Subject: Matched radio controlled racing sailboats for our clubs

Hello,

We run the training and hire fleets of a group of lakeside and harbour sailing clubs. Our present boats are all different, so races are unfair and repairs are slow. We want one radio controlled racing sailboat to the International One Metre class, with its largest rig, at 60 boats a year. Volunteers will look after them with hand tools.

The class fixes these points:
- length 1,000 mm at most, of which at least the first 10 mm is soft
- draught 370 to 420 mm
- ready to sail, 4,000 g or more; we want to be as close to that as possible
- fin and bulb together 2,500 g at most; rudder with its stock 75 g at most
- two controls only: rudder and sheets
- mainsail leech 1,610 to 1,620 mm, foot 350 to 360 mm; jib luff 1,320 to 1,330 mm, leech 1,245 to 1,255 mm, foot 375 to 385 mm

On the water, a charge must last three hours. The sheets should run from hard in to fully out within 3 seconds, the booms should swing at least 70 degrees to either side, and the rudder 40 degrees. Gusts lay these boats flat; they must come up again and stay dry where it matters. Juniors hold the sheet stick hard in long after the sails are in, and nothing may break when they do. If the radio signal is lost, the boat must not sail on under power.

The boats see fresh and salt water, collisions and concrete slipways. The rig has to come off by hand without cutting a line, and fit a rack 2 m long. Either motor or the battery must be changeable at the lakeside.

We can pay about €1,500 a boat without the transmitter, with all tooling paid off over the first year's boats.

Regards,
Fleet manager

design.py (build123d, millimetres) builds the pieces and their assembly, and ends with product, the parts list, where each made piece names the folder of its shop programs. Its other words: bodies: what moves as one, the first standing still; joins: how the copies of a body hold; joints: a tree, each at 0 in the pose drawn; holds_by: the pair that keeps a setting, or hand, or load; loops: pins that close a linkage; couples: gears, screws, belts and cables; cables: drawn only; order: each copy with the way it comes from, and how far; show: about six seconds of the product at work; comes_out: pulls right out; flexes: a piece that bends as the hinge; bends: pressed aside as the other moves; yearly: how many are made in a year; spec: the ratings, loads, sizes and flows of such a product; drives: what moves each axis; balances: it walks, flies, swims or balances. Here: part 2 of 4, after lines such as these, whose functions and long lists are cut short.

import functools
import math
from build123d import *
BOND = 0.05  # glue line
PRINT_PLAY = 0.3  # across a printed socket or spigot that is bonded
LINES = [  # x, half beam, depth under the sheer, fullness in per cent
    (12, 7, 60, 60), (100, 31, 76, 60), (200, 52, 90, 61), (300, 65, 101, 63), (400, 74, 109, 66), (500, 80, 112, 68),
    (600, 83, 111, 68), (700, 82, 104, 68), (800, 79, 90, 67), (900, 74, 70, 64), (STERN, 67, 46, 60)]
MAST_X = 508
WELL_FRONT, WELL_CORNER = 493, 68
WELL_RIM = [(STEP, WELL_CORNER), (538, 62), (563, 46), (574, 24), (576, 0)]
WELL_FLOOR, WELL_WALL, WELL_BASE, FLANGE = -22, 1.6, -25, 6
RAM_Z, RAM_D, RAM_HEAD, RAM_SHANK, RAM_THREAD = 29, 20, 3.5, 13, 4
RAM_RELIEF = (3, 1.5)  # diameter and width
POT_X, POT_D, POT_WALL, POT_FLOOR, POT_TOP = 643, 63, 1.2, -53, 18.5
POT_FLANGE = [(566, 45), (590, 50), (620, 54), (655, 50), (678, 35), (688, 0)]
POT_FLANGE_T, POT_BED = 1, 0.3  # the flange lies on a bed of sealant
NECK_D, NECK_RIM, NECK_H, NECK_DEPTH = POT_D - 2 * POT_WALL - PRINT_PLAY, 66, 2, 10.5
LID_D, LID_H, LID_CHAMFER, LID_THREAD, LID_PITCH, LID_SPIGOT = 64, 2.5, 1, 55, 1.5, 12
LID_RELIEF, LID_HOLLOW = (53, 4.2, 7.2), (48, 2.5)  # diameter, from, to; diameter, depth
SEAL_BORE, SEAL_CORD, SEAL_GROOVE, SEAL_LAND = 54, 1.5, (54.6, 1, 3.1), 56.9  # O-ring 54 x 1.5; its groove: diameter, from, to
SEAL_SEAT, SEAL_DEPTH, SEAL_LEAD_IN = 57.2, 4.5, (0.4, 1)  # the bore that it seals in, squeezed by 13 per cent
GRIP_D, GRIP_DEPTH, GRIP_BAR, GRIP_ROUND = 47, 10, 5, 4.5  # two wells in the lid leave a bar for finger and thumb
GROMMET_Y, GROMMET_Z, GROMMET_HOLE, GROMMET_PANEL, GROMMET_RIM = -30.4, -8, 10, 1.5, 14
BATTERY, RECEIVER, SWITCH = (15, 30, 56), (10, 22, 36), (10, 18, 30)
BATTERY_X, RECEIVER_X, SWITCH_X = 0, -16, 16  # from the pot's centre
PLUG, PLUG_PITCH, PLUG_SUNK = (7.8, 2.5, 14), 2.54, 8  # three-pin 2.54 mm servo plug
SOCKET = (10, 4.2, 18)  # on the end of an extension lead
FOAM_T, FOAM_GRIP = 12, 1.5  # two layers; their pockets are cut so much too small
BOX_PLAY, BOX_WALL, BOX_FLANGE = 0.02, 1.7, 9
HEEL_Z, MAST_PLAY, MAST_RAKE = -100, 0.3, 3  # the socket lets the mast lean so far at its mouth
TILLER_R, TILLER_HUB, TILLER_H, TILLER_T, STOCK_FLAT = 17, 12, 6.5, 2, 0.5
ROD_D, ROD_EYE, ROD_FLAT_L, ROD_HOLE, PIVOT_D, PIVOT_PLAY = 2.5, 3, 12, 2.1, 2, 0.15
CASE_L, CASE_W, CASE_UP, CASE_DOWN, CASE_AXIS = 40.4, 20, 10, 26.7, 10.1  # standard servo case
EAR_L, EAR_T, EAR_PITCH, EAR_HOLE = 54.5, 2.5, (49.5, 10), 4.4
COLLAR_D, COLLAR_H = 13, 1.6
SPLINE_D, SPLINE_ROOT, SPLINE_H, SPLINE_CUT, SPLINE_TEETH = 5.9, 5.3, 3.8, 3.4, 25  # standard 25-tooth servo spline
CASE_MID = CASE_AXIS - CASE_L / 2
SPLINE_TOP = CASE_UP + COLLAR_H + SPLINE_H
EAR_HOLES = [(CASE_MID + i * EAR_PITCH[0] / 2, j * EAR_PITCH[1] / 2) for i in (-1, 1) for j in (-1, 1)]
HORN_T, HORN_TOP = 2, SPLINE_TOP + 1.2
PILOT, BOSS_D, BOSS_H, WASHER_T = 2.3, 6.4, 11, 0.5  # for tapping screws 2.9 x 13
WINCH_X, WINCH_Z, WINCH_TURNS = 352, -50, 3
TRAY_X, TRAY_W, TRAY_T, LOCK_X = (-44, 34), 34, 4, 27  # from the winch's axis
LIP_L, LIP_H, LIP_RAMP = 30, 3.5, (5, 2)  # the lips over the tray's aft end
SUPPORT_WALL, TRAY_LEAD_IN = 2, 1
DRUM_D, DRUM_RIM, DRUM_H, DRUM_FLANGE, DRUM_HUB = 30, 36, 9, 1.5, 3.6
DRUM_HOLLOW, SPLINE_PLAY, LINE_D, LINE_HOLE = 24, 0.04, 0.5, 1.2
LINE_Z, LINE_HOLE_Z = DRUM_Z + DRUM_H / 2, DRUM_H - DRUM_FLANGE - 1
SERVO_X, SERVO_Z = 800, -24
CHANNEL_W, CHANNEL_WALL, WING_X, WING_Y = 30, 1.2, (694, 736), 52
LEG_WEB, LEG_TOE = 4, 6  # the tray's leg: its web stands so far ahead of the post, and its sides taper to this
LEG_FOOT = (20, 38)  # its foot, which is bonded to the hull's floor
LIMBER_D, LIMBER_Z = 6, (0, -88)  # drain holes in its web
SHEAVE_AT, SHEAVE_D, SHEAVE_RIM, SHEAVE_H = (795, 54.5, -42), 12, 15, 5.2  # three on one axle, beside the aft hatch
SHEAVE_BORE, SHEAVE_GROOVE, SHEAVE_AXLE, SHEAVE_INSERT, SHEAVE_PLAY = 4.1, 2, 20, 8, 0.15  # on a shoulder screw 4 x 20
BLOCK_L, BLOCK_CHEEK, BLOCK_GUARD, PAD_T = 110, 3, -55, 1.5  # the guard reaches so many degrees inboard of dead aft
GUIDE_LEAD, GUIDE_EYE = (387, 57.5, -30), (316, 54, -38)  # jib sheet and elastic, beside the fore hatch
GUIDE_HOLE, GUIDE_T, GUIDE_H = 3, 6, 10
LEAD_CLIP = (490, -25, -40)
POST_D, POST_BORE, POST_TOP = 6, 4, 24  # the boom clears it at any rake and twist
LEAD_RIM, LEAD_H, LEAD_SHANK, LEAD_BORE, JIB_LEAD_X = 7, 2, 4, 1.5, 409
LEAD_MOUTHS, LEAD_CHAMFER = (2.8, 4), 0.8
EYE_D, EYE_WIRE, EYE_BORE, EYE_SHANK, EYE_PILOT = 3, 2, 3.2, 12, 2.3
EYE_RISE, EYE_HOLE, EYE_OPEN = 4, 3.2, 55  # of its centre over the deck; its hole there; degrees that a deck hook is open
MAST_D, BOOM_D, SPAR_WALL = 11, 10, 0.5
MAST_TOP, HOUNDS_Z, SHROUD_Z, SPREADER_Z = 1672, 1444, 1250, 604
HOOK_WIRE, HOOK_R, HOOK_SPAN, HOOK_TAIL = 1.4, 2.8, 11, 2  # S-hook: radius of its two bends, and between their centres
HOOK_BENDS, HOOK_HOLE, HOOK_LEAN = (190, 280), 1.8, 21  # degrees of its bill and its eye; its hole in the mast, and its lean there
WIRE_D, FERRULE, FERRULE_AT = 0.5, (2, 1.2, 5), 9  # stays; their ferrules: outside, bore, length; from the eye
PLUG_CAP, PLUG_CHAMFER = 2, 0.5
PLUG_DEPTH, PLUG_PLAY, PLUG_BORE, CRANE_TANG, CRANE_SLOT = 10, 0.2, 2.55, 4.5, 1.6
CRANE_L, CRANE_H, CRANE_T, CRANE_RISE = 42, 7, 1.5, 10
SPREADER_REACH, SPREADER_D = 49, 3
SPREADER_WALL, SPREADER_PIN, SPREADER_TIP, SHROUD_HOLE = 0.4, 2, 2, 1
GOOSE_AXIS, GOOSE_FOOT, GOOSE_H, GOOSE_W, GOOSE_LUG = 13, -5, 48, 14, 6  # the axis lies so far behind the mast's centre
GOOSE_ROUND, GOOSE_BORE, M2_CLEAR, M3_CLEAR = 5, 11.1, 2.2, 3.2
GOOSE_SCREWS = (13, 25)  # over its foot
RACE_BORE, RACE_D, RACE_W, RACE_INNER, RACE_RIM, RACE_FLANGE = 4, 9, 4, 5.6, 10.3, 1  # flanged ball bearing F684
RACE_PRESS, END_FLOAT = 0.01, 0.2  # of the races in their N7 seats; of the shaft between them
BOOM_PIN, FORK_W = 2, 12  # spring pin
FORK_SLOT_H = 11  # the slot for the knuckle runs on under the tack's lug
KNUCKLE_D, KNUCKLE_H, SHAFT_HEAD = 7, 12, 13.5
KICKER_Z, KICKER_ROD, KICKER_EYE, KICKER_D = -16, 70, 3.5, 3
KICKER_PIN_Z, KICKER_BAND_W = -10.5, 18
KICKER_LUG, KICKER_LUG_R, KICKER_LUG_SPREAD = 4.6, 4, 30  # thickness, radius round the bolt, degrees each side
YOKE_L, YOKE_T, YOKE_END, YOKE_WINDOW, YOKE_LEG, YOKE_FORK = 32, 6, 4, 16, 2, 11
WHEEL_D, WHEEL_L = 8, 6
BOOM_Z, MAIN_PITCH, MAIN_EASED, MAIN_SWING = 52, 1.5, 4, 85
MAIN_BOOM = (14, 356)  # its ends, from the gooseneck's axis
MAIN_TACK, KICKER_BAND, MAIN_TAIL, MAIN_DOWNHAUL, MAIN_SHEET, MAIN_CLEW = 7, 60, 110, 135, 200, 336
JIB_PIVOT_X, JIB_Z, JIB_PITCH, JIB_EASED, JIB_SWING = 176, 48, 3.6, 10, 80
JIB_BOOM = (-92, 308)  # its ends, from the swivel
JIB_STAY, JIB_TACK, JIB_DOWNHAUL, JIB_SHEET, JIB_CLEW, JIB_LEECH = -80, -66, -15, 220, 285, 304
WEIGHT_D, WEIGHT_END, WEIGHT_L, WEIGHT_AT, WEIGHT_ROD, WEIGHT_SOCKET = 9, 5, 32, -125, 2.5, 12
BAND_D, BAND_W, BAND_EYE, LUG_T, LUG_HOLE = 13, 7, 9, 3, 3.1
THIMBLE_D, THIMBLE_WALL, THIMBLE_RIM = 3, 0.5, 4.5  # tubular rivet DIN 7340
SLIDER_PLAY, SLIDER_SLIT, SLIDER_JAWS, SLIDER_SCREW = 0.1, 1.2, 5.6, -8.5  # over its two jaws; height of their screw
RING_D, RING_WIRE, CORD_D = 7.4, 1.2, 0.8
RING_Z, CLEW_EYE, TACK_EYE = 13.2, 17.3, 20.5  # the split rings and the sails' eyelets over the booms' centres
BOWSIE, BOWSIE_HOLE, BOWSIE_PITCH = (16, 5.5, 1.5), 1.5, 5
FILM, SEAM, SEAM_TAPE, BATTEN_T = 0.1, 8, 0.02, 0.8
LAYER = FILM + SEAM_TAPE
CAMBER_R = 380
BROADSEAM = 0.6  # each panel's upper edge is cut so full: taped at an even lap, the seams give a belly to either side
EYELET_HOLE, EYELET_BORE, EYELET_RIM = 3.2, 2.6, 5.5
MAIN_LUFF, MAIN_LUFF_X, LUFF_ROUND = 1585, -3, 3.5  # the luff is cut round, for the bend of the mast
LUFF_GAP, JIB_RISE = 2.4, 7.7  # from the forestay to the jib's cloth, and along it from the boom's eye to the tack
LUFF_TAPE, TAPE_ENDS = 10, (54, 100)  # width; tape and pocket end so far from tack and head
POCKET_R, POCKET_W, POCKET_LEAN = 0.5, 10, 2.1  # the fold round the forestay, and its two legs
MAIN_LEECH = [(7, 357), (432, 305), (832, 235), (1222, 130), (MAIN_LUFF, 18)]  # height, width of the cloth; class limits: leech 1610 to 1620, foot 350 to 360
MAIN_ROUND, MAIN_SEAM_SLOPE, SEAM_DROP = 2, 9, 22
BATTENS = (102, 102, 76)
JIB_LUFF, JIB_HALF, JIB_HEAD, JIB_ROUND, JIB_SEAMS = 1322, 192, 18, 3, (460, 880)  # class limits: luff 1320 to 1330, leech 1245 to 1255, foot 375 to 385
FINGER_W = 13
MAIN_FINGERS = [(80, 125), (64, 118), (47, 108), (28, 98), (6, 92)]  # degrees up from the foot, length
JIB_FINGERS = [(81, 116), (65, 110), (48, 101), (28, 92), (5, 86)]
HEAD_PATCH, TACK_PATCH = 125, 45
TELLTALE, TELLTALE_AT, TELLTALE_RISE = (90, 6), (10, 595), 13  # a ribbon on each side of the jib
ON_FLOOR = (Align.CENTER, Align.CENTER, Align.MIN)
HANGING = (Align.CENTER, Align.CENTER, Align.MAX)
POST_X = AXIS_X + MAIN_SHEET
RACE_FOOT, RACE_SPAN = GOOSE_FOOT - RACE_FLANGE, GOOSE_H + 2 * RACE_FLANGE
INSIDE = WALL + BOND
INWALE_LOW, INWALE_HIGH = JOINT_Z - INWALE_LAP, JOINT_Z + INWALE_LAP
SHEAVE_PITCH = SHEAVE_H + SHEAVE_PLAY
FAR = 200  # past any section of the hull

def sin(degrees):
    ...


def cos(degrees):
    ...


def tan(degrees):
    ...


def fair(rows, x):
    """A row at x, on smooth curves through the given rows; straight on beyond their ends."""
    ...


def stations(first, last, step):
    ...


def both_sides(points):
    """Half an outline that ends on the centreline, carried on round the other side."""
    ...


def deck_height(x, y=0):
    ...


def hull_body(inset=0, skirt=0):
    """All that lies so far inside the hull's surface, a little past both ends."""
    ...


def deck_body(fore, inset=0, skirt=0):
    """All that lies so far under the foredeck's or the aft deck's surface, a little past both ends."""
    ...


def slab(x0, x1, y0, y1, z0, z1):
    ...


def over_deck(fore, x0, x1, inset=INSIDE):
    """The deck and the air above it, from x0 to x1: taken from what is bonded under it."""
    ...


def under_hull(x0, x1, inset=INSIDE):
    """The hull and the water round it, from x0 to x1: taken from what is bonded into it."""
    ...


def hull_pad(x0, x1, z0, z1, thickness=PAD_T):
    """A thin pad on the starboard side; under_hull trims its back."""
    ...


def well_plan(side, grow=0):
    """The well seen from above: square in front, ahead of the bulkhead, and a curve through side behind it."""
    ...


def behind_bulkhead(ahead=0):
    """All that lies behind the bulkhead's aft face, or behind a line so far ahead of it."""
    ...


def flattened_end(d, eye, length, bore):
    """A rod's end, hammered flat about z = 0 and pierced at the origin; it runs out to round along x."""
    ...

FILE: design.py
def make_sheave_block():
    # Two cheeks on a long pad, which hands the sheets' pull to the hull's side; a guard between them keeps slack lines in their grooves
    x, y, z = SHEAVE_AT
    shell, pocket = SHEAVE_RIM / 2 + 2.5, SHEAVE_RIM / 2 + 0.3
    side, stack = fair(LINES, x)[0], 3 * SHEAVE_PITCH + SHEAVE_PLAY
    with BuildSketch() as cheek:
        with Locations((x, y)):
            Circle(shell)
        Polygon((x - shell / 2, y - 0.8 * shell), (x + shell / 2, y - 0.8 * shell), (x + BLOCK_L / 2, side - 12), (x + BLOCK_L / 2, side + 5),
                (x - BLOCK_L / 2, side + 5), (x - BLOCK_L / 2, side - 6), align=None)
    with BuildPart() as block:
        for level in (z - BLOCK_CHEEK, z + stack):
            extrude(Pos(0, 0, level) * cheek.sketch, amount=BLOCK_CHEEK, dir=(0, 0, 1))
        add(hull_pad(x - BLOCK_L / 2, x + BLOCK_L / 2, z - SHEAVE_INSERT, INWALE_LOW - BOND))
        with BuildSketch(Plane.XY.offset(z)), Locations((x, y)):  # the guard, and a web from it to the pad
            Circle(shell)
            Polygon((0, 0), (shell * cos(BLOCK_GUARD), shell * sin(BLOCK_GUARD)), (2 * shell, -shell), (2 * shell, shell), (0, shell), align=None, mode=Mode.INTERSECT)
            Rectangle(BLOCK_CHEEK, side - y, align=(Align.MIN, Align.MIN))
            Circle(pocket, mode=Mode.SUBTRACT)
        extrude(amount=stack)
        with Locations((x, y, z)):
            Cylinder(5, SHEAVE_INSERT, align=HANGING)
            Cylinder(2, SHEAVE_INSERT, align=HANGING, mode=Mode.SUBTRACT)  # heat-set insert M3, melted in from below
            Cylinder(5, SHEAVE_AXLE - 0.2, align=ON_FLOOR)
            Cylinder(pocket, stack, align=ON_FLOOR, mode=Mode.SUBTRACT)
            Cylinder(SHEAVE_BORE / 2 + 0.05, SHEAVE_AXLE, align=ON_FLOOR, mode=Mode.SUBTRACT)
        add(under_hull(x - BLOCK_L, x + BLOCK_L), mode=Mode.SUBTRACT)
    return block.part


def make_sheave():
    with BuildPart() as sheave:
        Cylinder(SHEAVE_RIM / 2, SHEAVE_H, align=ON_FLOOR)
        with Locations((0, 0, SHEAVE_H / 2)):
            Cylinder(SHEAVE_RIM, SHEAVE_GROOVE, mode=Mode.SUBTRACT)
            Cylinder(SHEAVE_D / 2, SHEAVE_GROOVE)
        Hole(SHEAVE_BORE / 2, FAR)
    return sheave.part


# ================================================================ winch and servo
def case_window():
    with BuildSketch() as window:
        with Locations((CASE_MID, 0)):
            RectangleRounded(CASE_L + 0.6, CASE_W + 0.6, 1)
        with Locations((CASE_AXIS, 0)):
            Rectangle(4.4, 5)  # lets the lead through
    return window.sketch


def spline_points(play=0):
    """Tips and roots of the servo spline's teeth."""
    radii, step = ((SPLINE_D + play) / 2, (SPLINE_ROOT + play) / 2), 180 / SPLINE_TEETH
    return [(radii[k % 2] * cos(k * step), radii[k % 2] * sin(k * step)) for k in range(2 * SPLINE_TEETH)]


def make_winch_tray():
    # It is laid on the support's rails and slid under their lips, where one screw locks it
    with BuildPart() as tray:
        with BuildSketch(), Locations((sum(TRAY_X) / 2, 0)):
            RectangleRounded(TRAY_X[1] - TRAY_X[0], TRAY_W, 3)
        extrude(amount=-TRAY_T)
        chamfer(tray.faces().sort_by(Axis.Z)[0].edges(), TRAY_LEAD_IN / 2)
        with Locations(*EAR_HOLES):
            Cylinder(BOSS_D / 2, BOSS_H, align=HANGING)
            Hole(PILOT / 2, BOSS_H)
        extrude(case_window(), amount=BOSS_H, both=True, mode=Mode.SUBTRACT)
        with Locations((LOCK_X, 0)):
            Hole(M3_CLEAR / 2, TRAY_T)
    return tray.part


def make_winch_support():
    # A channel with two rails, bonded to the bulkhead and over the fin box's flange
    half, seat, top = TRAY_W / 2 + 0.3, WINCH_Z - TRAY_T, WINCH_Z + LIP_H
    nose, stop, back = WINCH_X + TRAY_X[0] + 8, WINCH_X + TRAY_X[1] + 0.2, WELL_FRONT + 5
    lip, groove = stop - LIP_L, WINCH_Z + 0.3
    with BuildPart() as support:
        with BuildSketch(Plane.XZ):  # the two sides, which rise to the bulkhead
            Polygon((nose, seat - 3), (stop, seat - 8), (back, seat - 8), (back, -8), (back - 16, -8), (back - 40, top), (nose, top), align=None)
        extrude(amount=half + SUPPORT_WALL, both=True)
        add(slab(nose, back, -half, half, seat - 6.5, 0), mode=Mode.SUBTRACT)
        add(slab(nose, stop, -half, half, seat - 10, 0), mode=Mode.SUBTRACT)
        add(slab(nose, stop + 2, -half, half, seat - 3, top))  # the rails
        add(slab(nose, WINCH_X + LOCK_X - 6, 4 - half, half - 4, seat - 10, 0), mode=Mode.SUBTRACT)
        add(slab(nose, stop, 3 - half, half - 3, seat, 0), mode=Mode.SUBTRACT)
        with BuildSketch(Plane.XZ):  # open from above as far as the lips, which begin with a ramp
            Polygon((nose, seat), (stop, seat), (stop, groove), (lip + LIP_RAMP[0], groove), (lip, groove + LIP_RAMP[1]), (lip, top), (nose, top), align=None)
        extrude(amount=half, both=True, mode=Mode.SUBTRACT)
        with BuildSketch(Plane.YZ.offset(nose)):  # the sides flare there
            Polygon((-half, WINCH_Z), (half, WINCH_Z), (half + TRAY_LEAD_IN, top), (-half - TRAY_LEAD_IN, top), align=None)
        extrude(amount=lip - nose, mode=Mode.SUBTRACT)
        with Locations((WINCH_X + LOCK_X, 0, seat)):
            Cylinder(4, BOSS_H, align=HANGING)
            Hole(PILOT / 2, BOSS_H)
        add(slab(back - 14, back, -half, half, seat - 7, seat - 3))
        with Locations((back, 0, seat)):  # the fork
            Box(2 * (back - MAST_X + MAST_D / 2 + MAST_RAKE + BOX_FLANGE + BOND), 2 * (BOX_WALL + BOND), 30, mode=Mode.SUBTRACT)
        add(slab(back - 12, back, -half, half, WELL_BASE, -8))  # the wall that is bonded to the bulkhead
        with BuildSketch(Plane.YZ.offset(LEAD_CLIP[0])), Locations(LEAD_CLIP[1:]):  # the extension lead is slipped edgeways into this clip
            Rectangle(2 * (-LEAD_CLIP[1] - half), 9)
            Circle(2.2, mode=Mode.SUBTRACT)
            Rectangle(1.4, 5, align=(Align.CENTER, Align.MIN), mode=Mode.SUBTRACT)
        extrude(amount=1.5, both=True)
        extrude(Pos(0, 0, WELL_BASE - BOND) * behind_bulkhead(2 + BOND), amount=FAR, dir=(0, 0, 1), mode=Mode.SUBTRACT)
    return support.part


def make_drum():
    # Its hub is broached for the winch's spline, and held down by screw and washer
    r, rim = DRUM_D / 2, DRUM_RIM / 2
    with BuildPart() as drum:
        with BuildSketch(Plane.XZ):
            Polygon((0, 0), (rim, 0), (rim, DRUM_FLANGE), (r, DRUM_FLANGE), (r, DRUM_H - DRUM_FLANGE), (rim, DRUM_H - DRUM_FLANGE), (rim, DRUM_H),
                    (0, DRUM_H), align=None)
        revolve(axis=Axis.Z)
        with Locations((0, 0, DRUM_H)):
            Hole(DRUM_HOLLOW / 2, DRUM_H - DRUM_HUB)
        with BuildSketch():
            Polygon(*spline_points(SPLINE_PLAY), align=None)
        extrude(amount=DRUM_HUB, mode=Mode.SUBTRACT)
        with Locations(Plane.XZ), Locations((0, LINE_HOLE_Z)):
            Cylinder(LINE_HOLE / 2, rim, align=HANGING, mode=Mode.SUBTRACT)  # both sheets are knotted behind this hole
    return drum.part


def make_servo_tray():
    # A channel with two wings that are bonded under the aft deck. It steps the sheet post, whose pull a web and a leg share between the deck and the hull's floor
    half, end = CHANNEL_W / 2, SERVO_X + 23
    side, web, floor = half + CHANNEL_WALL, POST_X - LEG_WEB, -fair(LINES, WING_X[0])[1]
    with BuildPart() as leg:
        with BuildSketch(Plane.XZ):
            Polygon((WING_X[0], SERVO_Z), (web - LEG_TOE, floor), (web, floor), (web, SERVO_Z), align=None)
        extrude(amount=side, both=True)
        add(slab(WING_X[0], web, -half, half, floor, 0), mode=Mode.SUBTRACT)
        add(slab(web - CHANNEL_WALL, web, -side, side, floor, 20))
        with Locations(Plane.YZ.offset(web)), Locations(*[(0, z) for z in LIMBER_Z]):
            Hole(LIMBER_D / 2, 2 * CHANNEL_WALL)
    with BuildPart() as foot:
        with Locations((web - LEG_TOE / 2, 0, floor)):
            Box(*LEG_FOOT, SERVO_Z - floor, align=ON_FLOOR)
        add(hull_body(INSIDE + PAD_T), mode=Mode.SUBTRACT)
    with BuildPart() as wings:
        with BuildSketch(Plane.XY.offset(2)):
            with Locations((sum(WING_X) / 2, 0)):
                RectangleRounded(WING_X[1] - WING_X[0], 2 * WING_Y, 6)
        extrude(amount=20)
        add(deck_body(False, INSIDE + CHANNEL_WALL), mode=Mode.SUBTRACT)
    with BuildPart() as tray:
        with BuildSketch(Plane.XZ):
            with BuildLine():
                Polyline((SERVO_X - 25, SERVO_Z + 5), (end, SERVO_Z + 5), (end, SERVO_Z - 1.6), (WING_X[0], SERVO_Z - 1.6), (WING_X[0], 20), (WING_X[1] - 1, 20), (WING_X[1] - 1, 8))
                TangentArc((SERVO_X - 25, SERVO_Z + 5), (WING_X[1] - 1, 8), tangent=(-1, 0))
            make_face()
        extrude(amount=side, both=True)
        add(wings.part)
        add(slab(WING_X[0], end, -half, half, SERVO_Z, 30), mode=Mode.SUBTRACT)
        add(leg.part)
        add(foot.part)
        add(under_hull(WING_X[0], WING_X[1]), mode=Mode.SUBTRACT)
        with Locations((SERVO_X, 0, SERVO_Z)):
            with Locations(*EAR_HOLES):
                Cylinder(BOSS_D / 2, BOSS_H, align=HANGING)
                Hole(PILOT / 2, BOSS_H)
        extrude(Pos(SERVO_X, 0, SERVO_Z) * case_window(), amount=BOSS_H, both=True, mode=Mode.SUBTRACT)
        with Locations((POST_X, 0, SERVO_Z - 1.6)):
            Cylinder(POST_D / 2 + 2, 10, align=ON_FLOOR)
            Hole((POST_D + PRINT_PLAY) / 2, 20)
        add(over_deck(False, WING_X[0] - 10, WING_X[1] + 10), mode=Mode.SUBTRACT)
    return tray.part


def make_sheet_post():
    with BuildPart() as post:
        Cylinder(POST_D / 2, POST_TOP - SERVO_Z + 1.6, align=ON_FLOOR)
        Hole(POST_BORE / 2, FAR)
    return post.part


def make_sheet_lead():
    # A polished bush with flared mouths; its flange stands on z = 0
    r, bore = POST_BORE / 2 - PLUG_PLAY / 2, LEAD_BORE / 2
    with BuildPart() as lead:
        with BuildSketch(Plane.XZ):
            Polygon((bore, LEAD_MOUTHS[0] / 2 - bore - LEAD_SHANK), (LEAD_MOUTHS[0] / 2, -LEAD_SHANK), (r, -LEAD_SHANK), (r, 0), (LEAD_RIM / 2, 0),
                    (LEAD_RIM / 2, LEAD_H - LEAD_CHAMFER), (LEAD_RIM / 2 - LEAD_CHAMFER, LEAD_H), (LEAD_MOUTHS[1] / 2, LEAD_H), (bore, LEAD_H + bore - LEAD_MOUTHS[1] / 2), align=None)
        revolve(axis=Axis.Z)
    return lead.part


def make_sheet_guide():
    # A pad on the hull's side with two ears: the aft one holds the jib sheet's lead, and the elastic is tied to the other
    front, back = GUIDE_EYE[0] - 8, GUIDE_LEAD[0] + GUIDE_T + 20
    with BuildPart() as guide:
        add(hull_pad(front, back, GUIDE_EYE[2] - GUIDE_H / 2 - 1, GUIDE_LEAD[2] + GUIDE_H / 2 + 1))
        add(hull_pad(front + 4, back - 4, GUIDE_LEAD[2] - GUIDE_H / 2 + 0.5, GUIDE_LEAD[2] + GUIDE_H / 2 - 0.5, 4 * PAD_T))  # rib, as high as the lead's ear
        for (x, y, z), bore, thickness in ((GUIDE_LEAD, POST_BORE, GUIDE_T), (GUIDE_EYE, GUIDE_HOLE, GUIDE_T / 2)):
            with BuildSketch(Plane.YZ.offset(x)), Locations((y, z)):
                Circle(GUIDE_H / 2)
                Rectangle(2 * GUIDE_H, GUIDE_H, align=(Align.MIN, Align.CENTER))
                Circle(bore / 2, mode=Mode.SUBTRACT)
            extrude(amount=thickness)
        add(under_hull(front - 10, back + 10), mode=Mode.SUBTRACT)
    return guide.part


# ================================================================ radio pot
def make_radio_pot():
    """A cup with a flange that is sealed onto the deck; z from the sheer."""
    with BuildPart() as flange:
        with BuildSketch(Plane.XY.offset(2)):
            with BuildLine():
                outline = [(x - POT_X, y) for x, y in both_sides(POT_FLANGE)]
                Spline(*outline)
                Line(outline[0], outline[-1])
            make_face()
            add(Pos(-POT_X, 0) * well_plan(WELL_RIM, 0.5), mode=Mode.SUBTRACT)
        extrude(amount=30)
        add(Pos(-POT_X, 0, 0) * deck_body(False, -POT_BED - POT_FLANGE_T), mode=Mode.INTERSECT)
        with Locations((0, 0, POT_TOP)):
            Cylinder(NECK_RIM / 2 + 1, 10, align=HANGING)
        add(Pos(-POT_X, 0, 0) * deck_body(False, -POT_BED), mode=Mode.SUBTRACT)
    with BuildPart() as pot:
        add(flange.part)
        with Locations((0, 0, POT_TOP)):
            Cylinder(POT_D / 2, POT_TOP - POT_FLOOR + POT_WALL, align=HANGING)
            Hole(POT_D / 2 - POT_WALL, POT_TOP - POT_FLOOR)
        with Locations(Plane.XZ.offset(-GROMMET_Y)), Locations((0, GROMMET_Z)):  # a flat seat for the grommet
            Cylinder(GROMMET_RIM / 2 + 1.2, GROMMET_PANEL, align=HANGING)
            Cylinder(GROMMET_RIM / 2 + 0.2, 5, align=ON_FLOOR, mode=Mode.SUBTRACT)
            Hole(GROMMET_HOLE / 2, 5)
    return pot.part


def make_pot_neck():
    """Bonded into the pot; threaded for the lid, under a smooth bore for its O-ring."""
    (flare, ramp), seat = SEAL_LEAD_IN, SEAL_SEAT / 2
    with BuildPart() as neck:
        with BuildSketch(Plane.XZ):
            Polygon((LID_THREAD / 2, -NECK_DEPTH), (NECK_D / 2, -NECK_DEPTH), (NECK_D / 2, 0), (NECK_RIM / 2, 0), (NECK_RIM / 2, NECK_H), (seat + flare, NECK_H),
                    (seat, NECK_H - ramp), (seat, NECK_H - SEAL_DEPTH), (LID_THREAD / 2, NECK_H - SEAL_DEPTH), align=None)
        revolve(axis=Axis.Z)
    return neck.part


def grip_wells():
    with BuildSketch() as wells:
        Circle(GRIP_D / 2)
        Rectangle(GRIP_D, GRIP_BAR, mode=Mode.SUBTRACT)
        fillet([v for v in wells.vertices() if abs(v.Y) < GRIP_BAR], GRIP_ROUND)
    return wells.sketch


def make_pot_lid():
    """Clear; it carries its greased O-ring in a groove, and z = 0 seats on the neck."""
    with BuildPart() as lid:
        Cylinder(LID_D / 2, LID_H, align=ON_FLOOR)
        chamfer(lid.edges().sort_by(Axis.Z)[-1], LID_CHAMFER)
        Cylinder(SEAL_LAND / 2, LID_RELIEF[1], align=HANGING)
        Cylinder(LID_THREAD / 2, LID_SPIGOT, align=HANGING)
        chamfer(lid.edges().sort_by(Axis.Z)[0], LID_CHAMFER)
        for floor, near, far in (SEAL_GROOVE, LID_RELIEF):
            with BuildSketch(Plane.XY.offset(-near)):
                Circle(LID_D / 2)
                Circle(floor / 2, mode=Mode.SUBTRACT)
            extrude(amount=near - far, mode=Mode.SUBTRACT)
        with Locations((0, 0, -LID_SPIGOT)):
            Hole(LID_HOLLOW[0] / 2, LID_HOLLOW[1])
        extrude(Pos(0, 0, LID_H) * grip_wells(), amount=GRIP_DEPTH, dir=(0, 0, -1), mode=Mode.SUBTRACT)
    return lid.part


def make_pot_foam():
    # It packs battery, receiver and switch
    with BuildPart() as foam:
        with BuildSketch():
            Circle(POT_D / 2 - POT_WALL)
            for x, size in ((BATTERY_X, BATTERY), (RECEIVER_X, RECEIVER), (SWITCH_X, SWITCH)):
                with Locations((x, 0)):
                    RectangleRounded(size[0] - FOAM_GRIP, size[1] - FOAM_GRIP, 1.5, mode=Mode.SUBTRACT)
        extrude(amount=FOAM_T)
    return foam.part


# ================================================================ spars and their fittings
MAST_FOOT = HEEL_Z + PLUG_CAP
MAST_HOLES = [  # height, diameter, through from side to side or only in the front wall
    *[(GOOSE_FOOT + z, 2.1, True) for z in GOOSE_SCREWS], (SPREADER_Z, SPREADER_PIN + 0.05, True), (SHROUD_Z, HOOK_HOLE, True), (HOUNDS_Z, HOOK_HOLE, False)]


def spar(diameter, length):
    with BuildPart() as tube:
        with BuildSketch():
            Circle(diameter / 2)
            Circle(diameter / 2 - SPAR_WALL, mode=Mode.SUBTRACT)
        extrude(amount=length)
    return tube.part


def make_mast():
    """As rigged, with its pre-bend pulled out."""
    with BuildPart() as mast:
        add(spar(MAST_D, MAST_TOP - MAST_FOOT))
        for z, d, across in MAST_HOLES:
            with Locations((0, 0, z - MAST_FOOT)):
                if across:
                    Cylinder(d / 2, 2 * MAST_D, rotation=(90, 0, 0), mode=Mode.SUBTRACT)
                else:
                    Cylinder(d / 2, MAST_D, rotation=(0, 90, 0), align=HANGING, mode=Mode.SUBTRACT)
    return mast.part


def make_main_boom():
    return spar(BOOM_D, MAIN_BOOM[1] - MAIN_BOOM[0])


def make_jib_boom():
    return spar(BOOM_D, JIB_BOOM[1] - JIB_BOOM[0])


def spar_plug(diameter, bore=0):
    """Its cap stands on z = 0, the end of the tube."""
    with BuildPart() as plug:
        Cylinder(diameter / 2, PLUG_CAP, align=ON_FLOOR)
        Cylinder((diameter - PLUG_PLAY) / 2 - SPAR_WALL, PLUG_DEPTH, align=HANGING)
        ends = plug.edges().filter_by(GeomType.CIRCLE).sort_by(Axis.Z)
        chamfer([ends[0], ends[-1]], PLUG_CHAMFER)
        if bore:
            Hole(bore / 2, FAR)
    return plug.part


def make_mast_heel():
    # Its hole drains the mast
    return spar_plug(MAST_D, PLUG_BORE)


def make_masthead_plug():
    with BuildPart() as plug:
        add(spar_plug(MAST_D))
        with Locations((0, 0, PLUG_CAP)):
            Box(2 * MAST_D, CRANE_SLOT, PLUG_CAP + CRANE_TANG, align=HANGING, mode=Mode.SUBTRACT)  # for the crane's tang
    return plug.part


def make_boom_plug():
    """Its hole drains the boom, or takes the counterweight's rod."""
    return spar_plug(BOOM_D, PLUG_BORE)


CRANE_HOLES = [(x, PLUG_CAP + CRANE_H / 2 + max(x, 0) * tan(CRANE_RISE)) for x in (GOOSE_AXIS, CRANE_L - 3.5)]  # halyard, backstay


def make_crane():
    """x aft from the mast's centre, y up from its top."""
    tang, low, rise = MAST_D / 2 - SPAR_WALL - 0.2, PLUG_CAP, CRANE_L * tan(CRANE_RISE)
    with BuildPart() as crane:
        with BuildSketch() as outline:
            Polygon((-tang, -CRANE_TANG), (tang, -CRANE_TANG), (tang, low + 0.8), (CRANE_L, low + rise), (CRANE_L, low + rise + CRANE_H), (-tang, low + CRANE_H - 0.8), align=None)
            fillet([v for v in outline.vertices() if v.Y > low + 3], 2)
            with Locations(*CRANE_HOLES):
                Circle(1, mode=Mode.SUBTRACT)
        extrude(amount=CRANE_T)
    return crane.part


def hook_line():
    """From the tip of the bill, whose centre is the origin, to the end of the eye, which hangs under it."""
    slant = math.degrees(math.asin(2 * HOOK_R / HOOK_SPAN))
    with BuildLine(Plane.XZ) as line:
        bill = CenterArc((0, 0), HOOK_R, HOOK_BENDS[0] - slant, -HOOK_BENDS[0])
        eye = CenterArc((0, -HOOK_SPAN), HOOK_R, 180 - slant, HOOK_BENDS[1])
        Line(bill @ 0 - (bill % 0) * HOOK_TAIL, bill @ 0)
        Line(bill @ 1, eye @ 0)
    return line.wire()


def make_hook():
    # Stays and sheets are tied to its eye, and come off by its bill
    line = hook_line()
    with BuildPart() as hook:
        with BuildSketch(Plane(line @ 0, z_dir=line % 0)):
            Circle(HOOK_WIRE / 2)
        sweep(path=line)
    return hook.part


def mast_hook(turn, z):
    """A hook with its bill in a hole of the mast; turn is 0 aft and 90 to starboard."""
    hang = HOOK_R + (HOOK_HOLE - HOOK_WIRE) / 2 - 0.03
    return Pos(MAST_X, 0, z) * Rot(0, 0, turn) * Pos((MAST_D - SPAR_WALL) / 2, 0, -hang) * Rot(0, -HOOK_LEAN, 0)


HOOK_BEARS = HOOK_R - HOOK_WIRE / 2 - 0.03  # what pulls on a bend lies so far from its centre
HOOK_EYE = Pos(0, 0, WIRE_D / 2 - HOOK_SPAN - HOOK_BEARS)  # a line in its eye
SPREADER_L = SPREADER_REACH + SPREADER_TIP - MAST_D / 2


def make_spreader():
    with BuildPart() as spreader:
        Cylinder(SPREADER_D / 2, SPREADER_L, align=ON_FLOOR)
        Hole(SPREADER_D / 2 - SPREADER_WALL, FAR)
        with Locations((0, 0, SPREADER_L - SPREADER_TIP)):
            Cylinder(SHROUD_HOLE / 2, 2 * SPREADER_D, rotation=(90, 0, 0), mode=Mode.SUBTRACT)  # the shroud runs through
    return spreader.part


def gooseneck_throat():
    with BuildSketch() as throat:
        with Locations((GOOSE_W / 2 + GOOSE_W, GOOSE_H / 2)):
            RectangleRounded(2 * GOOSE_W, GOOSE_H - 2 * GOOSE_LUG, 4.5)
    return throat.sketch


def make_gooseneck_body():
    """It is bolted round the mast; each of its two lugs holds a ball race."""
    with BuildPart() as body:
        with BuildSketch():
            with Locations((GOOSE_AXIS / 2, 0)):
                RectangleRounded(GOOSE_AXIS + GOOSE_W, GOOSE_W, GOOSE_ROUND)
        extrude(amount=GOOSE_H)
        extrude(Plane.XZ * gooseneck_throat(), amount=GOOSE_W, both=True, mode=Mode.SUBTRACT)
        Hole(GOOSE_BORE / 2, FAR)
        with Locations((GOOSE_AXIS, 0, 0)):
            Hole((RACE_D - RACE_PRESS) / 2, FAR)
        with Locations(Plane.XZ), Locations(*[(0, z) for z in GOOSE_SCREWS]):
            Hole(M2_CLEAR / 2, GOOSE_W)
    return body.part


KICKER_FLAT = 0.2 * KICKER_D  # half the thickness of the rod's flattened eye
SHOULDER_R, JOURNAL_R = RACE_INNER / 2 - 0.1, RACE_BORE / 2 - 0.01
KNUCKLE_Z = RACE_SPAN + END_FLOAT  # on the shaft
SHAFT_TOP, SHAFT_PIN = KNUCKLE_Z + KNUCKLE_H, BOOM_Z - RACE_FOOT
SHAFT_PROFILE = [  # radius and z, from the top
    (JOURNAL_R - 0.3, SHAFT_TOP), (JOURNAL_R, SHAFT_TOP - 0.3), (JOURNAL_R, 0), (SHOULDER_R, 0), (SHOULDER_R, -0.5), (KNUCKLE_D / 2, -1.3), (KNUCKLE_D / 2, -SHAFT_HEAD)]
SHAFT_FLAT = -1.5  # where the flat ends


def make_gooseneck_shaft():
    # z = 0 bears on the lower race. The kicker is screwed to the flat of its head, with thread lock; the boom's pin goes through its top
    with BuildPart() as shaft:
        with BuildSketch(Plane.XZ):
            Polygon((0, SHAFT_TOP), *SHAFT_PROFILE, (0, -SHAFT_HEAD), align=None)
        revolve(axis=Axis.Z)
        add(slab(-KNUCKLE_D, KNUCKLE_D, -KNUCKLE_D, KICKER_FLAT, -SHAFT_HEAD, SHAFT_FLAT), mode=Mode.SUBTRACT)
        with Locations(Plane.XZ):
            with Locations((0, KICKER_Z - RACE_FOOT)):
                Hole(1, KNUCKLE_D)  # M2
            with Locations((0, SHAFT_PIN)):
                Hole(BOOM_PIN / 2, KNUCKLE_D)
    return shaft.part


KNUCKLE_PIN = SHAFT_PIN - KNUCKLE_Z
KNUCKLE_PROFILE = [(SHOULDER_R, 0), (SHOULDER_R, 0.5), (KNUCKLE_D / 2, 1.3), (KNUCKLE_D / 2, KNUCKLE_H)]


def make_gooseneck_knuckle():
    # A collar over the upper race; the pin that holds it on the shaft is the hinge of the boom's fork
    with BuildPart() as knuckle:
        with BuildSketch(Plane.XZ):
            Polygon((0, 0), *KNUCKLE_PROFILE, (0, KNUCKLE_H), align=None)
        revolve(axis=Axis.Z)
        Hole(RACE_BORE / 2, FAR)
        with Locations(Plane.XZ), Locations((0, KNUCKLE_PIN)):
            Hole(BOOM_PIN / 2, KNUCKLE_D)
    return knuckle.part


def lug_outline():
    """A lug with an eye, over the boom's centre."""
    with BuildSketch() as lug:
        with Locations((0, BAND_EYE)):
            Circle(BAND_W / 2)
            Rectangle(BAND_W, BAND_EYE - BOOM_D / 2 + 1, align=(Align.CENTER, Align.MAX))
            Circle(LUG_HOLE / 2, mode=Mode.SUBTRACT)
    return lug.sketch


def make_boom_fork():
    # Bonded into the main boom; x along the boom from the gooseneck's axis
    with BuildPart() as fork:
        with BuildSketch(Plane.XZ):
            Circle(3.5)
            Polygon((0, -3.5), (5, -5), (MAIN_BOOM[0], -5), (MAIN_BOOM[0], 5), (5, 5), (0, 3.5), align=None)
        extrude(amount=FORK_W / 2, both=True)
        with Locations(Plane.YZ.offset(MAIN_BOOM[0])):
            Cylinder((BOOM_D - PRINT_PLAY) / 2 - SPAR_WALL, PLUG_DEPTH + 5, align=ON_FLOOR)
        extrude(Plane.XZ * Pos(MAIN_TACK, 0) * lug_outline(), amount=LUG_T / 2, both=True)
        Box(KNUCKLE_D + 1.2, KNUCKLE_D + 0.4, FORK_SLOT_H, mode=Mode.SUBTRACT)
        with Locations(Plane.XZ):
            Hole(M2_CLEAR / 2, FORK_W)
    return fork.part


def make_boom_band():
    """A ring round the boom, along x, with an eye whose steel thimble takes a line or a stay."""
    with BuildPart() as band:
        Cylinder(BAND_D / 2, BAND_W, rotation=(0, 90, 0))
        extrude(Plane.XZ * lug_outline(), amount=LUG_T / 2, both=True)
        Cylinder((BOOM_D + PRINT_PLAY) / 2, 2 * BAND_W, rotation=(0, 90, 0), mode=Mode.SUBTRACT)
    return band.part


def make_boom_slider():
    # The outhaul: a slit ring that carries a clew; its screw clamps it where it is slid to
    with BuildPart() as slider:
        Cylinder(BAND_D / 2, BAND_W, rotation=(0, 90, 0))
        extrude(Plane.XZ * lug_outline(), amount=LUG_T / 2, both=True)
        with BuildSketch(Plane.XZ), Locations((0, SLIDER_SCREW)):
            Circle(BAND_W / 2)
            Rectangle(BAND_W, -SLIDER_SCREW, align=(Align.CENTER, Align.MIN))
            Circle(M2_CLEAR / 2, mode=Mode.SUBTRACT)
        extrude(amount=SLIDER_JAWS / 2, both=True)
        Cylinder((BOOM_D + SLIDER_PLAY) / 2, 2 * BAND_W, rotation=(0, 90, 0), mode=Mode.SUBTRACT)
        Box(2 * BAND_W, SLIDER_SLIT, BAND_D, align=HANGING, mode=Mode.SUBTRACT)
    return slider.part


def make_kicker_band():
    # A wide ring on the main boom; the lug for the yoke's bolt spreads over its length
    foot, shoulder = KICKER_BAND_W / 2 - 1, Vector(KICKER_LUG_R * cos(KICKER_LUG_SPREAD), -KICKER_LUG_R * sin(KICKER_LUG_SPREAD))
    rise = (foot - shoulder.X) / tan(KICKER_LUG_SPREAD) + shoulder.Y
    with BuildPart() as band:
        Cylinder(BAND_D / 2, KICKER_BAND_W, rotation=(0, 90, 0))
        with BuildSketch(Plane.XZ), Locations((0, KICKER_PIN_Z)):
            Circle(KICKER_LUG_R)
            Polygon((-shoulder.X, shoulder.Y), (shoulder.X, shoulder.Y), (foot, rise), (-foot, rise), align=None)
            Circle(M3_CLEAR / 2, mode=Mode.SUBTRACT)
        extrude(amount=KICKER_LUG / 2, both=True)
        Cylinder((BOOM_D + PRINT_PLAY) / 2, 2 * KICKER_BAND_W, rotation=(0, 90, 0), mode=Mode.SUBTRACT)
    return band.part


KICKER_FLAT_L, KICKER_THREAD = 8, 24


def make_kicker_rod():
    # Along x from its eye, which is hammered flat; its far end is threaded M3
    run_out = KICKER_FLAT_L + 1.2 * KICKER_D
    with BuildPart() as rod:
        add(Rot(90, 0, 0) * flattened_end(KICKER_D, KICKER_EYE, KICKER_FLAT_L, M2_CLEAR))
        with Locations(Plane.YZ.offset(run_out - KICKER_EYE)):
            Cylinder(KICKER_D / 2, KICKER_ROD - run_out, align=ON_FLOOR)
    return rod.part

def make_kicker_yoke():
    # Along x, with its bolt at the origin. The wheel in its window draws the rod in, and a nut locks both against its end
    window, eye = WHEEL_D + 0.6, 3.5
    frame = YOKE_END + YOKE_WINDOW + 3
    with BuildPart() as yoke:
        with BuildSketch(Plane.XZ):
            with Locations((frame / 2 - YOKE_L, 0)):
                RectangleRounded(frame, window + 2 * YOKE_LEG, YOKE_LEG)
            with Locations((YOKE_END + YOKE_WINDOW / 2 - YOKE_L, 0)):
                Rectangle(YOKE_WINDOW, window, mode=Mode.SUBTRACT)
        extrude(amount=YOKE_T / 2, both=True)
        with BuildSketch(Plane.XZ):  # the fork
            Circle(eye)
            Rectangle(YOKE_L - YOKE_END - YOKE_WINDOW - 1, 2 * eye, align=(Align.MAX, Align.CENTER))
            Circle(M3_CLEAR / 2, mode=Mode.SUBTRACT)
        extrude(amount=YOKE_FORK / 2, both=True)
        Box(15, KICKER_LUG + 0.4, 4 * eye, mode=Mode.SUBTRACT)
        with Locations(Plane.YZ.offset(-YOKE_L)):
            Hole((KICKER_D + PRINT_PLAY) / 2, YOKE_END)
    return yoke.part


def make_kicker_wheel():
    # Knurled, and tapped M3
    with BuildPart() as wheel:
        Cylinder(WHEEL_D / 2, WHEEL_L, align=ON_FLOOR)
        chamfer(wheel.edges().filter_by(GeomType.CIRCLE), 0.4)
        Hole(KICKER_D / 2, FAR)
    return wheel.part


def main_boom_frame():
    """In the mainsail's frame: at the gooseneck's pin, x along the boom."""
    return Pos(0, 0, BOOM_Z) * Rot(0, -MAIN_PITCH, 0)


KICKER_SPAN = (main_boom_frame() * Pos(KICKER_BAND, 0, KICKER_PIN_Z)).position - Vector(0, 0, KICKER_Z)
KICKER_ANGLE = math.degrees(math.atan2(KICKER_SPAN.Z, KICKER_SPAN.X))


def make_mast_ram():
    # A knurled thumb screw M4, whose head bears on the gooseneck body and stands out on both sides of it; z = 0 is under the head
    with BuildPart() as ram:
        Cylinder(RAM_D / 2, RAM_HEAD, align=ON_FLOOR)
        chamfer(ram.edges().filter_by(GeomType.CIRCLE).sort_by(Axis.Z)[-1], 0.5)
        Cylinder(RAM_RELIEF[0] / 2, RAM_RELIEF[1], align=HANGING)
        with Locations((0, 0, -RAM_SHANK)):
            Cylinder(RAM_THREAD / 2, RAM_SHANK - RAM_RELIEF[1], align=ON_FLOOR)
        chamfer(ram.edges().sort_by(Axis.Z)[0], 0.5)
    return ram.part


def make_counterweight():
    r, end = WEIGHT_D / 2, WEIGHT_END / 2
    with BuildPart() as weight:
        with BuildSketch(Plane.XZ):
            with BuildLine():
                ThreePointArc((end, 0), (r, WEIGHT_L / 2), (end, WEIGHT_L))
                Polyline((end, WEIGHT_L), (0, WEIGHT_L), (0, 0), (end, 0))
            make_face()
        revolve(axis=Axis.Z)
        Hole(PLUG_BORE / 2, WEIGHT_SOCKET + 0.5)
    return weight.part


WEIGHT_ROD_L = JIB_BOOM[0] + PLUG_DEPTH - WEIGHT_AT + WEIGHT_SOCKET


def make_counterweight_rod():
    with BuildPart() as rod:
        Cylinder(WEIGHT_ROD / 2, WEIGHT_ROD_L, align=ON_FLOOR)
    return rod.part


def make_bowsie():
    """The line runs through two holes, round an eye and back to the third; its pull cocks the bowsie where it is slid to."""
    with BuildPart() as bowsie:
        with BuildSketch():
            SlotOverall(BOWSIE[0], BOWSIE[1])
            with GridLocations(BOWSIE_PITCH, 0, 3, 1):
                Circle(BOWSIE_HOLE / 2, mode=Mode.SUBTRACT)
        extrude(amount=BOWSIE[2])
    return bowsie.part


# ================================================================ sails
# A sail's frame: origin at the tack, z up the luff, x toward the leech, the belly toward -y.
SWIVEL_EYE = Vector(JIB_PIVOT_X, 0, deck_height(JIB_PIVOT_X) + EYE_RISE)
MAST_HOOKS = [mast_hook(180, HOUNDS_Z), mast_hook(-90, SHROUD_Z), mast_hook(90, SHROUD_Z)]
HOUNDS = (MAST_HOOKS[0] * HOOK_EYE).position
SWIVEL_WAY = (HOUNDS - SWIVEL_EYE).normalized()
SWIVEL_TOP = SWIVEL_EYE + SWIVEL_WAY * ((JIB_Z - SWIVEL_EYE.Z) / SWIVEL_WAY.Z)
JIB_BOOM_FRAME = Pos(SWIVEL_TOP) * Rot(0, -JIB_PITCH, 0) * Pos(0, 0, BAND_EYE)  # with the boom on the centreline


def jib_sail_frame():
    stay = (JIB_BOOM_FRAME * Pos(JIB_STAY, 0, BAND_EYE)).position
    way = (HOUNDS - stay).normalized()
    return Pos(stay) * Rot(0, math.degrees(math.atan2(way.X, way.Z)), 0) * Pos(LUFF_GAP, 0, JIB_RISE)


MAIN_SAIL_FRAME = Pos(MAIN_LUFF_X, 0, BOOM_Z + TACK_EYE - 5)
JIB_SAIL_FRAME = jib_sail_frame()


def eyelet_points(sail, boom, tack, clew, luff):
    """Tack, clew and head eyelets in a sail's frame."""
    corners = [(sail.inverse() * boom * Pos(x, 0, z)).position for x, z in ((tack, TACK_EYE), (clew, CLEW_EYE))]
    return [(p.X, p.Z) for p in corners] + [(8, luff - 7)]


MAIN_EYES = eyelet_points(MAIN_SAIL_FRAME, main_boom_frame(), MAIN_TACK, MAIN_CLEW, MAIN_LUFF)
JIB_EYES = eyelet_points(JIB_SAIL_FRAME, JIB_BOOM_FRAME, JIB_TACK, JIB_CLEW, JIB_LUFF)
TIE_X, TIE_HOLE = 5, 1.5  # from the luff, through its tapes


def luff_round(z):
    """How far the main's luff stands ahead of the line from tack to head."""
    return 4 * LUFF_ROUND * z * (MAIN_LUFF - z) / MAIN_LUFF ** 2


MAIN_TIES = [(TIE_X - luff_round(z), z) for z in stations(120, MAIN_LUFF - 120, 200)]


def form_centre(eyes):
    """The axis of the camber: the sail runs from just ahead of its luff through its clew eyelet."""
    clew = eyes[1][0]
    return (clew - LUFF_GAP) / 2, math.sqrt(CAMBER_R ** 2 - ((clew + LUFF_GAP) / 2) ** 2)


def across(eyes, width):
    """The x that so much cloth reaches from the luff."""
    middle = form_centre(eyes)[0]
    return middle + CAMBER_R * math.sin(width / CAMBER_R - math.asin(middle / CAMBER_R))


def on_sail(eyes, x, z, out=0):
    """A place on the sail, so far out on the belly's side; its z is square to the cloth."""
    cx, cy = form_centre(eyes)
    normal = Vector(x - cx, -math.sqrt(CAMBER_R ** 2 - (x - cx) ** 2), 0) / CAMBER_R
    return Plane(Vector(cx, cy, z) + normal * (CAMBER_R + out), x_dir=(0, 0, 1), z_dir=normal).location


def cambered(outline, eyes, layer, thickness=FILM, ties=()):
    """Film of that outline on the sail's camber, so many layers out from the lowest panel."""
    radius = CAMBER_R + layer * LAYER
    with BuildPart() as film:
        with BuildSketch(Plane.XY.offset(-FAR)):
            with Locations(form_centre(eyes)):
                Circle(radius + thickness)
                Circle(radius, mode=Mode.SUBTRACT)
        extrude(amount=MAIN_LUFF + 2 * FAR)
        extrude(Plane.XZ * outline, amount=FAR / 2, both=True, mode=Mode.INTERSECT)
        with Locations(*[on_sail(eyes, *eye) for eye in eyes]):
            Hole(EYELET_HOLE / 2, 2)
        for tie in ties:
            with Locations(on_sail(eyes, *tie)):
                Hole(TIE_HOLE / 2, 2)
    return film.part


def sail_corners(main):
    """The leech from clew to head."""
    if main:
        return [(across(MAIN_EYES, width), z) for z, width in MAIN_LEECH]
    x, z = JIB_EYES[1]
    return [(x + 9, z - 2.5), (across(JIB_EYES, JIB_HALF), (z + JIB_LUFF) / 2), (across(JIB_EYES, JIB_HEAD), JIB_LUFF)]


@functools.cache
def sail_outline(main):
    leech = sail_corners(main)
    (x, z), drop = leech[0], MAIN_ROUND if main else JIB_ROUND
    with BuildSketch() as outline:
        with BuildLine():
            ThreePointArc((0, 0), (x / 2, z / 2 - drop), (x, z))
            Polyline(*leech, (0, leech[-1][1]))
            if main:
                ThreePointArc((0, MAIN_LUFF), (-LUFF_ROUND, MAIN_LUFF / 2), (0, 0))
            else:
                Line((0, JIB_LUFF), (0, 0))
        make_face()
    return outline.sketch


def sail_panel(main, k):
    """The k-th panel from the foot; each laps its neighbours by a taped seam."""
    leech, rise = sail_corners(main), tan(MAIN_SEAM_SLOPE)
    seams = [z - SEAM_DROP - x * rise for x, z in leech[1:-1]] if main else JIB_SEAMS
    low, high = [-FAR, *seams, MAIN_LUFF + FAR][k:k + 2]
    low, high = low - SEAM / 2, high + SEAM / 2
    width = max(fair([(z, x) for x, z in leech], high)[0], 0) + 10
    corners = [(x, z + x * rise) for x, z in ((-10, high), (-10, low), (2 * FAR, low), (2 * FAR, high), (width, high))]
    with BuildSketch() as panel:
        with BuildLine():
            Polyline(*corners)
            SagittaArc(corners[0], corners[-1], BROADSEAM)
        make_face()
        add(sail_outline(main), mode=Mode.INTERSECT)
    return cambered(panel.sketch, MAIN_EYES if main else JIB_EYES, k % 2, ties=MAIN_TIES if main else ())


def make_main_foot_panel():
    return sail_panel(True, 0)


def make_main_lower_panel():
    return sail_panel(True, 1)


def make_main_upper_panel():
    return sail_panel(True, 2)


def make_main_head_panel():
    return sail_panel(True, 3)


def make_jib_foot_panel():
    return sail_panel(False, 0)


def make_jib_middle_panel():
    return sail_panel(False, 1)


def make_jib_head_panel():
    return sail_panel(False, 2)


def make_main_luff_tape():
    # One on each side of the luff; the ties go through both
    with BuildSketch() as tape:
        with Locations((0, TAPE_ENDS[0])):
            Rectangle(4 * LUFF_TAPE, MAIN_LUFF - sum(TAPE_ENDS), align=(Align.CENTER, Align.MIN))
        add(sail_outline(True), mode=Mode.INTERSECT)
        add(Pos(LUFF_TAPE, 0) * sail_outline(True), mode=Mode.SUBTRACT)
    return cambered(tape.sketch, MAIN_EYES, 2, ties=MAIN_TIES)


POCKET_L = JIB_LUFF - sum(TAPE_ENDS)


def make_jib_luff_pocket():
    # Tape that is folded round the forestay, which runs along z, and stuck to both sides of the luff
    with BuildPart() as pocket:
        with BuildSketch():
            with BuildLine():
                folds = [CenterArc((0, 0), r, 90 - POCKET_LEAN, 180 + 2 * POCKET_LEAN) for r in (POCKET_R, POCKET_R + FILM)]
                for end, lean in ((0, -POCKET_LEAN), (1, POCKET_LEAN)):
                    Line(*[PolarLine(fold @ end, POCKET_W, lean) @ 1 for fold in folds])
            make_face()
        extrude(amount=POCKET_L, dir=(0, 0, 1))
    return pocket.part


def make_jib_telltale():
    with BuildSketch() as ribbon:
        with Locations(Pos(*TELLTALE_AT) * Rot(0, 0, TELLTALE_RISE)):
            Rectangle(*TELLTALE, align=(Align.MIN, Align.CENTER))
    return cambered(ribbon.sketch, JIB_EYES, 2)


def patch(main, root, fingers, layer=1):
    """Adhesive cloth that fans out from a corner in round-ended fingers: (direction, length, width)."""
    with BuildSketch() as fan:
        for way, length, width in fingers:
            with Locations(Pos(*root) * Rot(0, 0, way)), Locations(((length - 2 * width) / 2, 0)):
                SlotOverall(length + 2 * width, width)
        with Locations(root):
            Circle(22)
        add(sail_outline(main), mode=Mode.INTERSECT)
    return cambered(fan.sketch, MAIN_EYES if main else JIB_EYES, layer)


def clew_patch(main):
    x, z = sail_corners(main)[0]
    foot = 180 + math.degrees(math.atan2(z, x))
    return patch(main, (x - 5, z + 3), [(foot - up, length - 5, FINGER_W) for up, length in (MAIN_FINGERS if main else JIB_FINGERS)])


def head_patch(main):
    (x0, z0), (x1, z1) = sail_corners(main)[-2:]
    leech = math.degrees(math.atan2(z0 - z1, x0 - x1))
    fingers = [(-90 + (leech + 90) * f, HEAD_PATCH * long, FINGER_W) for f, long in ((0.05, 0.75), (0.5, 0.85), (0.95, 1))]
    return patch(main, (x1 / 2, z1), fingers, 2 if main else 1)


def tack_patch(main):
    return patch(main, (5, 5), [(way, TACK_PATCH, FINGER_W) for way in (15, 50, 86)])


def make_main_clew_patch():
    return clew_patch(True)


def make_jib_clew_patch():
    return clew_patch(False)


def make_main_head_patch():
    return head_patch(True)


def make_jib_head_patch():
    return head_patch(False)


def make_main_tack_patch():
    return tack_patch(True)


def make_jib_tack_patch():
    return tack_patch(False)


def batten(k):
    """A tapered strip with a pad at its inner end and a cross piece on the leech."""
    length = BATTENS[k]
    with BuildSketch() as strip:
        with Locations(Pos(*sail_corners(True)[k + 1]) * Rot(0, 0, 180 + MAIN_SEAM_SLOPE)):
            Polygon((-5, -3), (length - 6, -1.8), (length - 6, 1.8), (-5, 3), align=None)
            with Locations((length - 6, 0)):
                Circle(6.5)
            Polygon((-9, -12), (3, -12), (14, 0), (3, 12), (-9, 12), align=None)
        add(sail_outline(True), mode=Mode.INTERSECT)
    return cambered(strip.sketch, MAIN_EYES, (k + 1) % 2 + 1, BATTEN_T)


def make_lower_batten():
    return batten(0)


def make_middle_batten():
    return batten(1)


def make_upper_batten():
    return batten(2)


# ================================================================ bought parts
def servo_case():
    with BuildPart() as case:
        with Locations((CASE_MID, 0, -CASE_DOWN)):
            Box(CASE_L, CASE_W, CASE_UP + CASE_DOWN, align=ON_FLOOR)
        fillet(case.edges().filter_by(Axis.Z), 1)
        for z in (5, -17.5):  # seams between lid, middle and floor
            with BuildSketch(Plane.XY.offset(z)), Locations((CASE_MID, 0)):
                Rectangle(CASE_L + 1, CASE_W + 1)
                Rectangle(CASE_L - 0.5, CASE_W - 0.5, mode=Mode.SUBTRACT)
            extrude(amount=0.25, mode=Mode.SUBTRACT)
        with BuildSketch():
            with Locations((CASE_MID, 0)):
                RectangleRounded(EAR_L, CASE_W, 1.6)
            with Locations(*EAR_HOLES):
                Circle(EAR_HOLE / 2, mode=Mode.SUBTRACT)
        extrude(amount=EAR_T)
        with Locations((0, 0, CASE_UP)):
            Cylinder(COLLAR_D / 2, COLLAR_H, align=ON_FLOOR)
        with Locations((-8, 0, CASE_UP)):
            Cylinder(5, COLLAR_H, align=ON_FLOOR)
        with Locations((0, 0, CASE_UP + COLLAR_H)):
            Hole(SPLINE_D / 2 + 0.05, 2)
    return case.part


def servo_output():
    with BuildPart() as output:
        with Locations((0, 0, SPLINE_TOP)):
            with Locations((0, 0, -SPLINE_CUT)):
                Cylinder(SPLINE_D / 2 + 0.01, SPLINE_H + 2 - SPLINE_CUT, align=HANGING)
        with BuildSketch(Plane.XY.offset(SPLINE_TOP)):
            Polygon(*spline_points(), align=None)
        extrude(amount=-SPLINE_CUT)
        with Locations((0, 0, SPLINE_TOP)):
            Hole(1.5, SPLINE_H + 1)
    return output.part


def make_winch_case():
    return servo_case()


def make_winch_output():
    return servo_output()


def make_servo_case():
    return servo_case()


def make_servo_output():
    return servo_output()


def make_servo_horn():
    with BuildPart() as horn:
        with Locations((0, 0, HORN_TOP)):
            Cylinder(SPLINE_D / 2 + 1.2, SPLINE_H + 0.7, align=HANGING)
        with BuildSketch(Plane.XY.offset(HORN_TOP)):
            with Locations((0, -TILLER_R / 2)):
                SlotCenterToCenter(TILLER_R, 5, rotation=90)
            with Locations(*[(0, -TILLER_R + 4 * k) for k in range(3)]):
                Circle(PIVOT_D / 2, mode=Mode.SUBTRACT)
        extrude(amount=-HORN_T)
        with BuildSketch(Plane.XY.offset(SPLINE_TOP)):
            Polygon(*spline_points(SPLINE_PLAY), align=None)
        extrude(amount=-SPLINE_H, mode=Mode.SUBTRACT)
        with Locations((0, 0, SPLINE_TOP)):
            Hole(M3_CLEAR / 2, 5)
    return horn.part


def packed(size):
    with BuildPart() as block:
        Box(*size, align=ON_FLOOR)
        fillet(block.edges().filter_by(Axis.Z), 1.5)
    return block.part


def make_battery():
    return packed(BATTERY)


def make_receiver():
    with BuildPart() as receiver:
        add(packed(RECEIVER))
        with Locations((0, 0, RECEIVER[2])), GridLocations(0, 2 * PLUG_PITCH, 1, 3):
            Box(PLUG[0] + 0.1, PLUG[1] + 0.1, PLUG_SUNK, align=HANGING, mode=Mode.SUBTRACT)  # sockets: supply, winch, rudder
    return receiver.part


def make_switch():
    with BuildPart() as switch:
        add(packed(SWITCH))
        with Locations((0, 4, SWITCH[2])):
            Box(4, 4, 4, align=ON_FLOOR)
        with Locations((0, -4, SWITCH[2])):
            Box(PLUG[0] + 0.1, PLUG[1] + 0.1, PLUG_SUNK, align=HANGING, mode=Mode.SUBTRACT)  # the battery's socket
    return switch.part


def make_plug():
    with BuildPart() as plug:
        Box(*PLUG, align=ON_FLOOR)
        chamfer(plug.edges().filter_by(Axis.Z).group_by(Axis.Y)[0], 0.6)  # its key
    return plug.part


def make_socket():
    """Its lead leaves at z = 0."""
    with BuildPart() as socket:
        Box(*SOCKET, align=ON_FLOOR)
        with Locations((0, 0, SOCKET[2])):
            Box(PLUG[0] + 0.1, PLUG[1] + 0.1, PLUG_SUNK, align=HANGING, mode=Mode.SUBTRACT)
    return socket.part


def make_grommet():
    """Its skin is slit for the leads, and closed round them with silicone."""
    with BuildPart() as grommet:
        with Locations((0, 0, 1), (0, 0, -GROMMET_PANEL - 1)):
            Cylinder(GROMMET_RIM / 2, 2)
        fillet(grommet.edges().filter_by(GeomType.CIRCLE), 0.8)
        Cylinder(GROMMET_HOLE / 2, GROMMET_PANEL, align=HANGING)
        with Locations((0, 0, 1.2)):
            Cylinder(3.5, 5, align=HANGING, mode=Mode.SUBTRACT)
        Hole(1.75, 5)
    return grommet.part


def ring(diameter, wire):
    with BuildPart() as torus:
        Torus(diameter / 2, wire / 2)
    return torus.part


def make_lid_seal():
    """Stretched into its groove."""
    return ring((SEAL_GROOVE[0] + SEAL_SEAT) / 2, SEAL_CORD)


def make_split_ring():
    return ring(RING_D, RING_WIRE)


def screw_eye(arc):
    """z = 0 is the deck; the eye lies in the xz plane, and runs from the shank round its aft side."""
    r = (EYE_BORE + EYE_WIRE) / 2
    with BuildPart() as eye:
        with BuildSketch(Plane.YZ), Locations((0, EYE_RISE - r)):
            Circle(EYE_WIRE / 2)
        revolve(axis=Axis((0, 0, EYE_RISE), (0, -1, 0)), revolution_arc=arc)
        Cylinder(EYE_WIRE / 2 - 0.05, EYE_RISE - r + 0.2, align=ON_FLOOR)
        Cylinder(EYE_D / 2, EYE_SHANK, align=HANGING)
    return eye.part


def make_deck_eye():
    return screw_eye(360)


def make_deck_hook():
    return screw_eye(360 - EYE_OPEN)


def make_thimble():
    """As set; z = 0 is the middle of the lug."""
    length = LUG_T + 2 * THIMBLE_WALL
    with BuildPart() as thimble:
        Cylinder(THIMBLE_RIM / 2, length)
        Cylinder(THIMBLE_RIM, LUG_T, mode=Mode.SUBTRACT)
        Cylinder(THIMBLE_D / 2, LUG_T)
        Hole(THIMBLE_D / 2 - THIMBLE_WALL, length)
        fillet(thimble.edges().filter_by(GeomType.CIRCLE).group_by(SortBy.RADIUS)[0], 1.2 * THIMBLE_WALL)
    return thimble.part


SWIVEL_L = (SWIVEL_TOP - SWIVEL_EYE).length
SHROUD_HOOK = EYE_BORE / 2 + HOOK_BEARS  # the centre of its bill over the deck eye's


def make_swivel_cord():
    """A loop of braid through the boom's band, which is slipped over the deck hook; along z."""
    r = 2.6
    with BuildPart() as cord:
        with BuildLine(Plane.YZ) as path:
            low, high = r + EYE_BORE / 2 - CORD_D / 2 - 0.03, SWIVEL_L - r + 0.25
            Line((r, low), (r, high))
            ThreePointArc((r, high), (0, high + r), (-r, high))
            Line((-r, high), (-r, low))
            ThreePointArc((-r, low), (0, low - r), (r, low))
        with BuildSketch(Plane.XY.offset(low)), Locations((0, r)):
            Circle(CORD_D / 2)
        sweep(path=path.wire())
    return cord.part
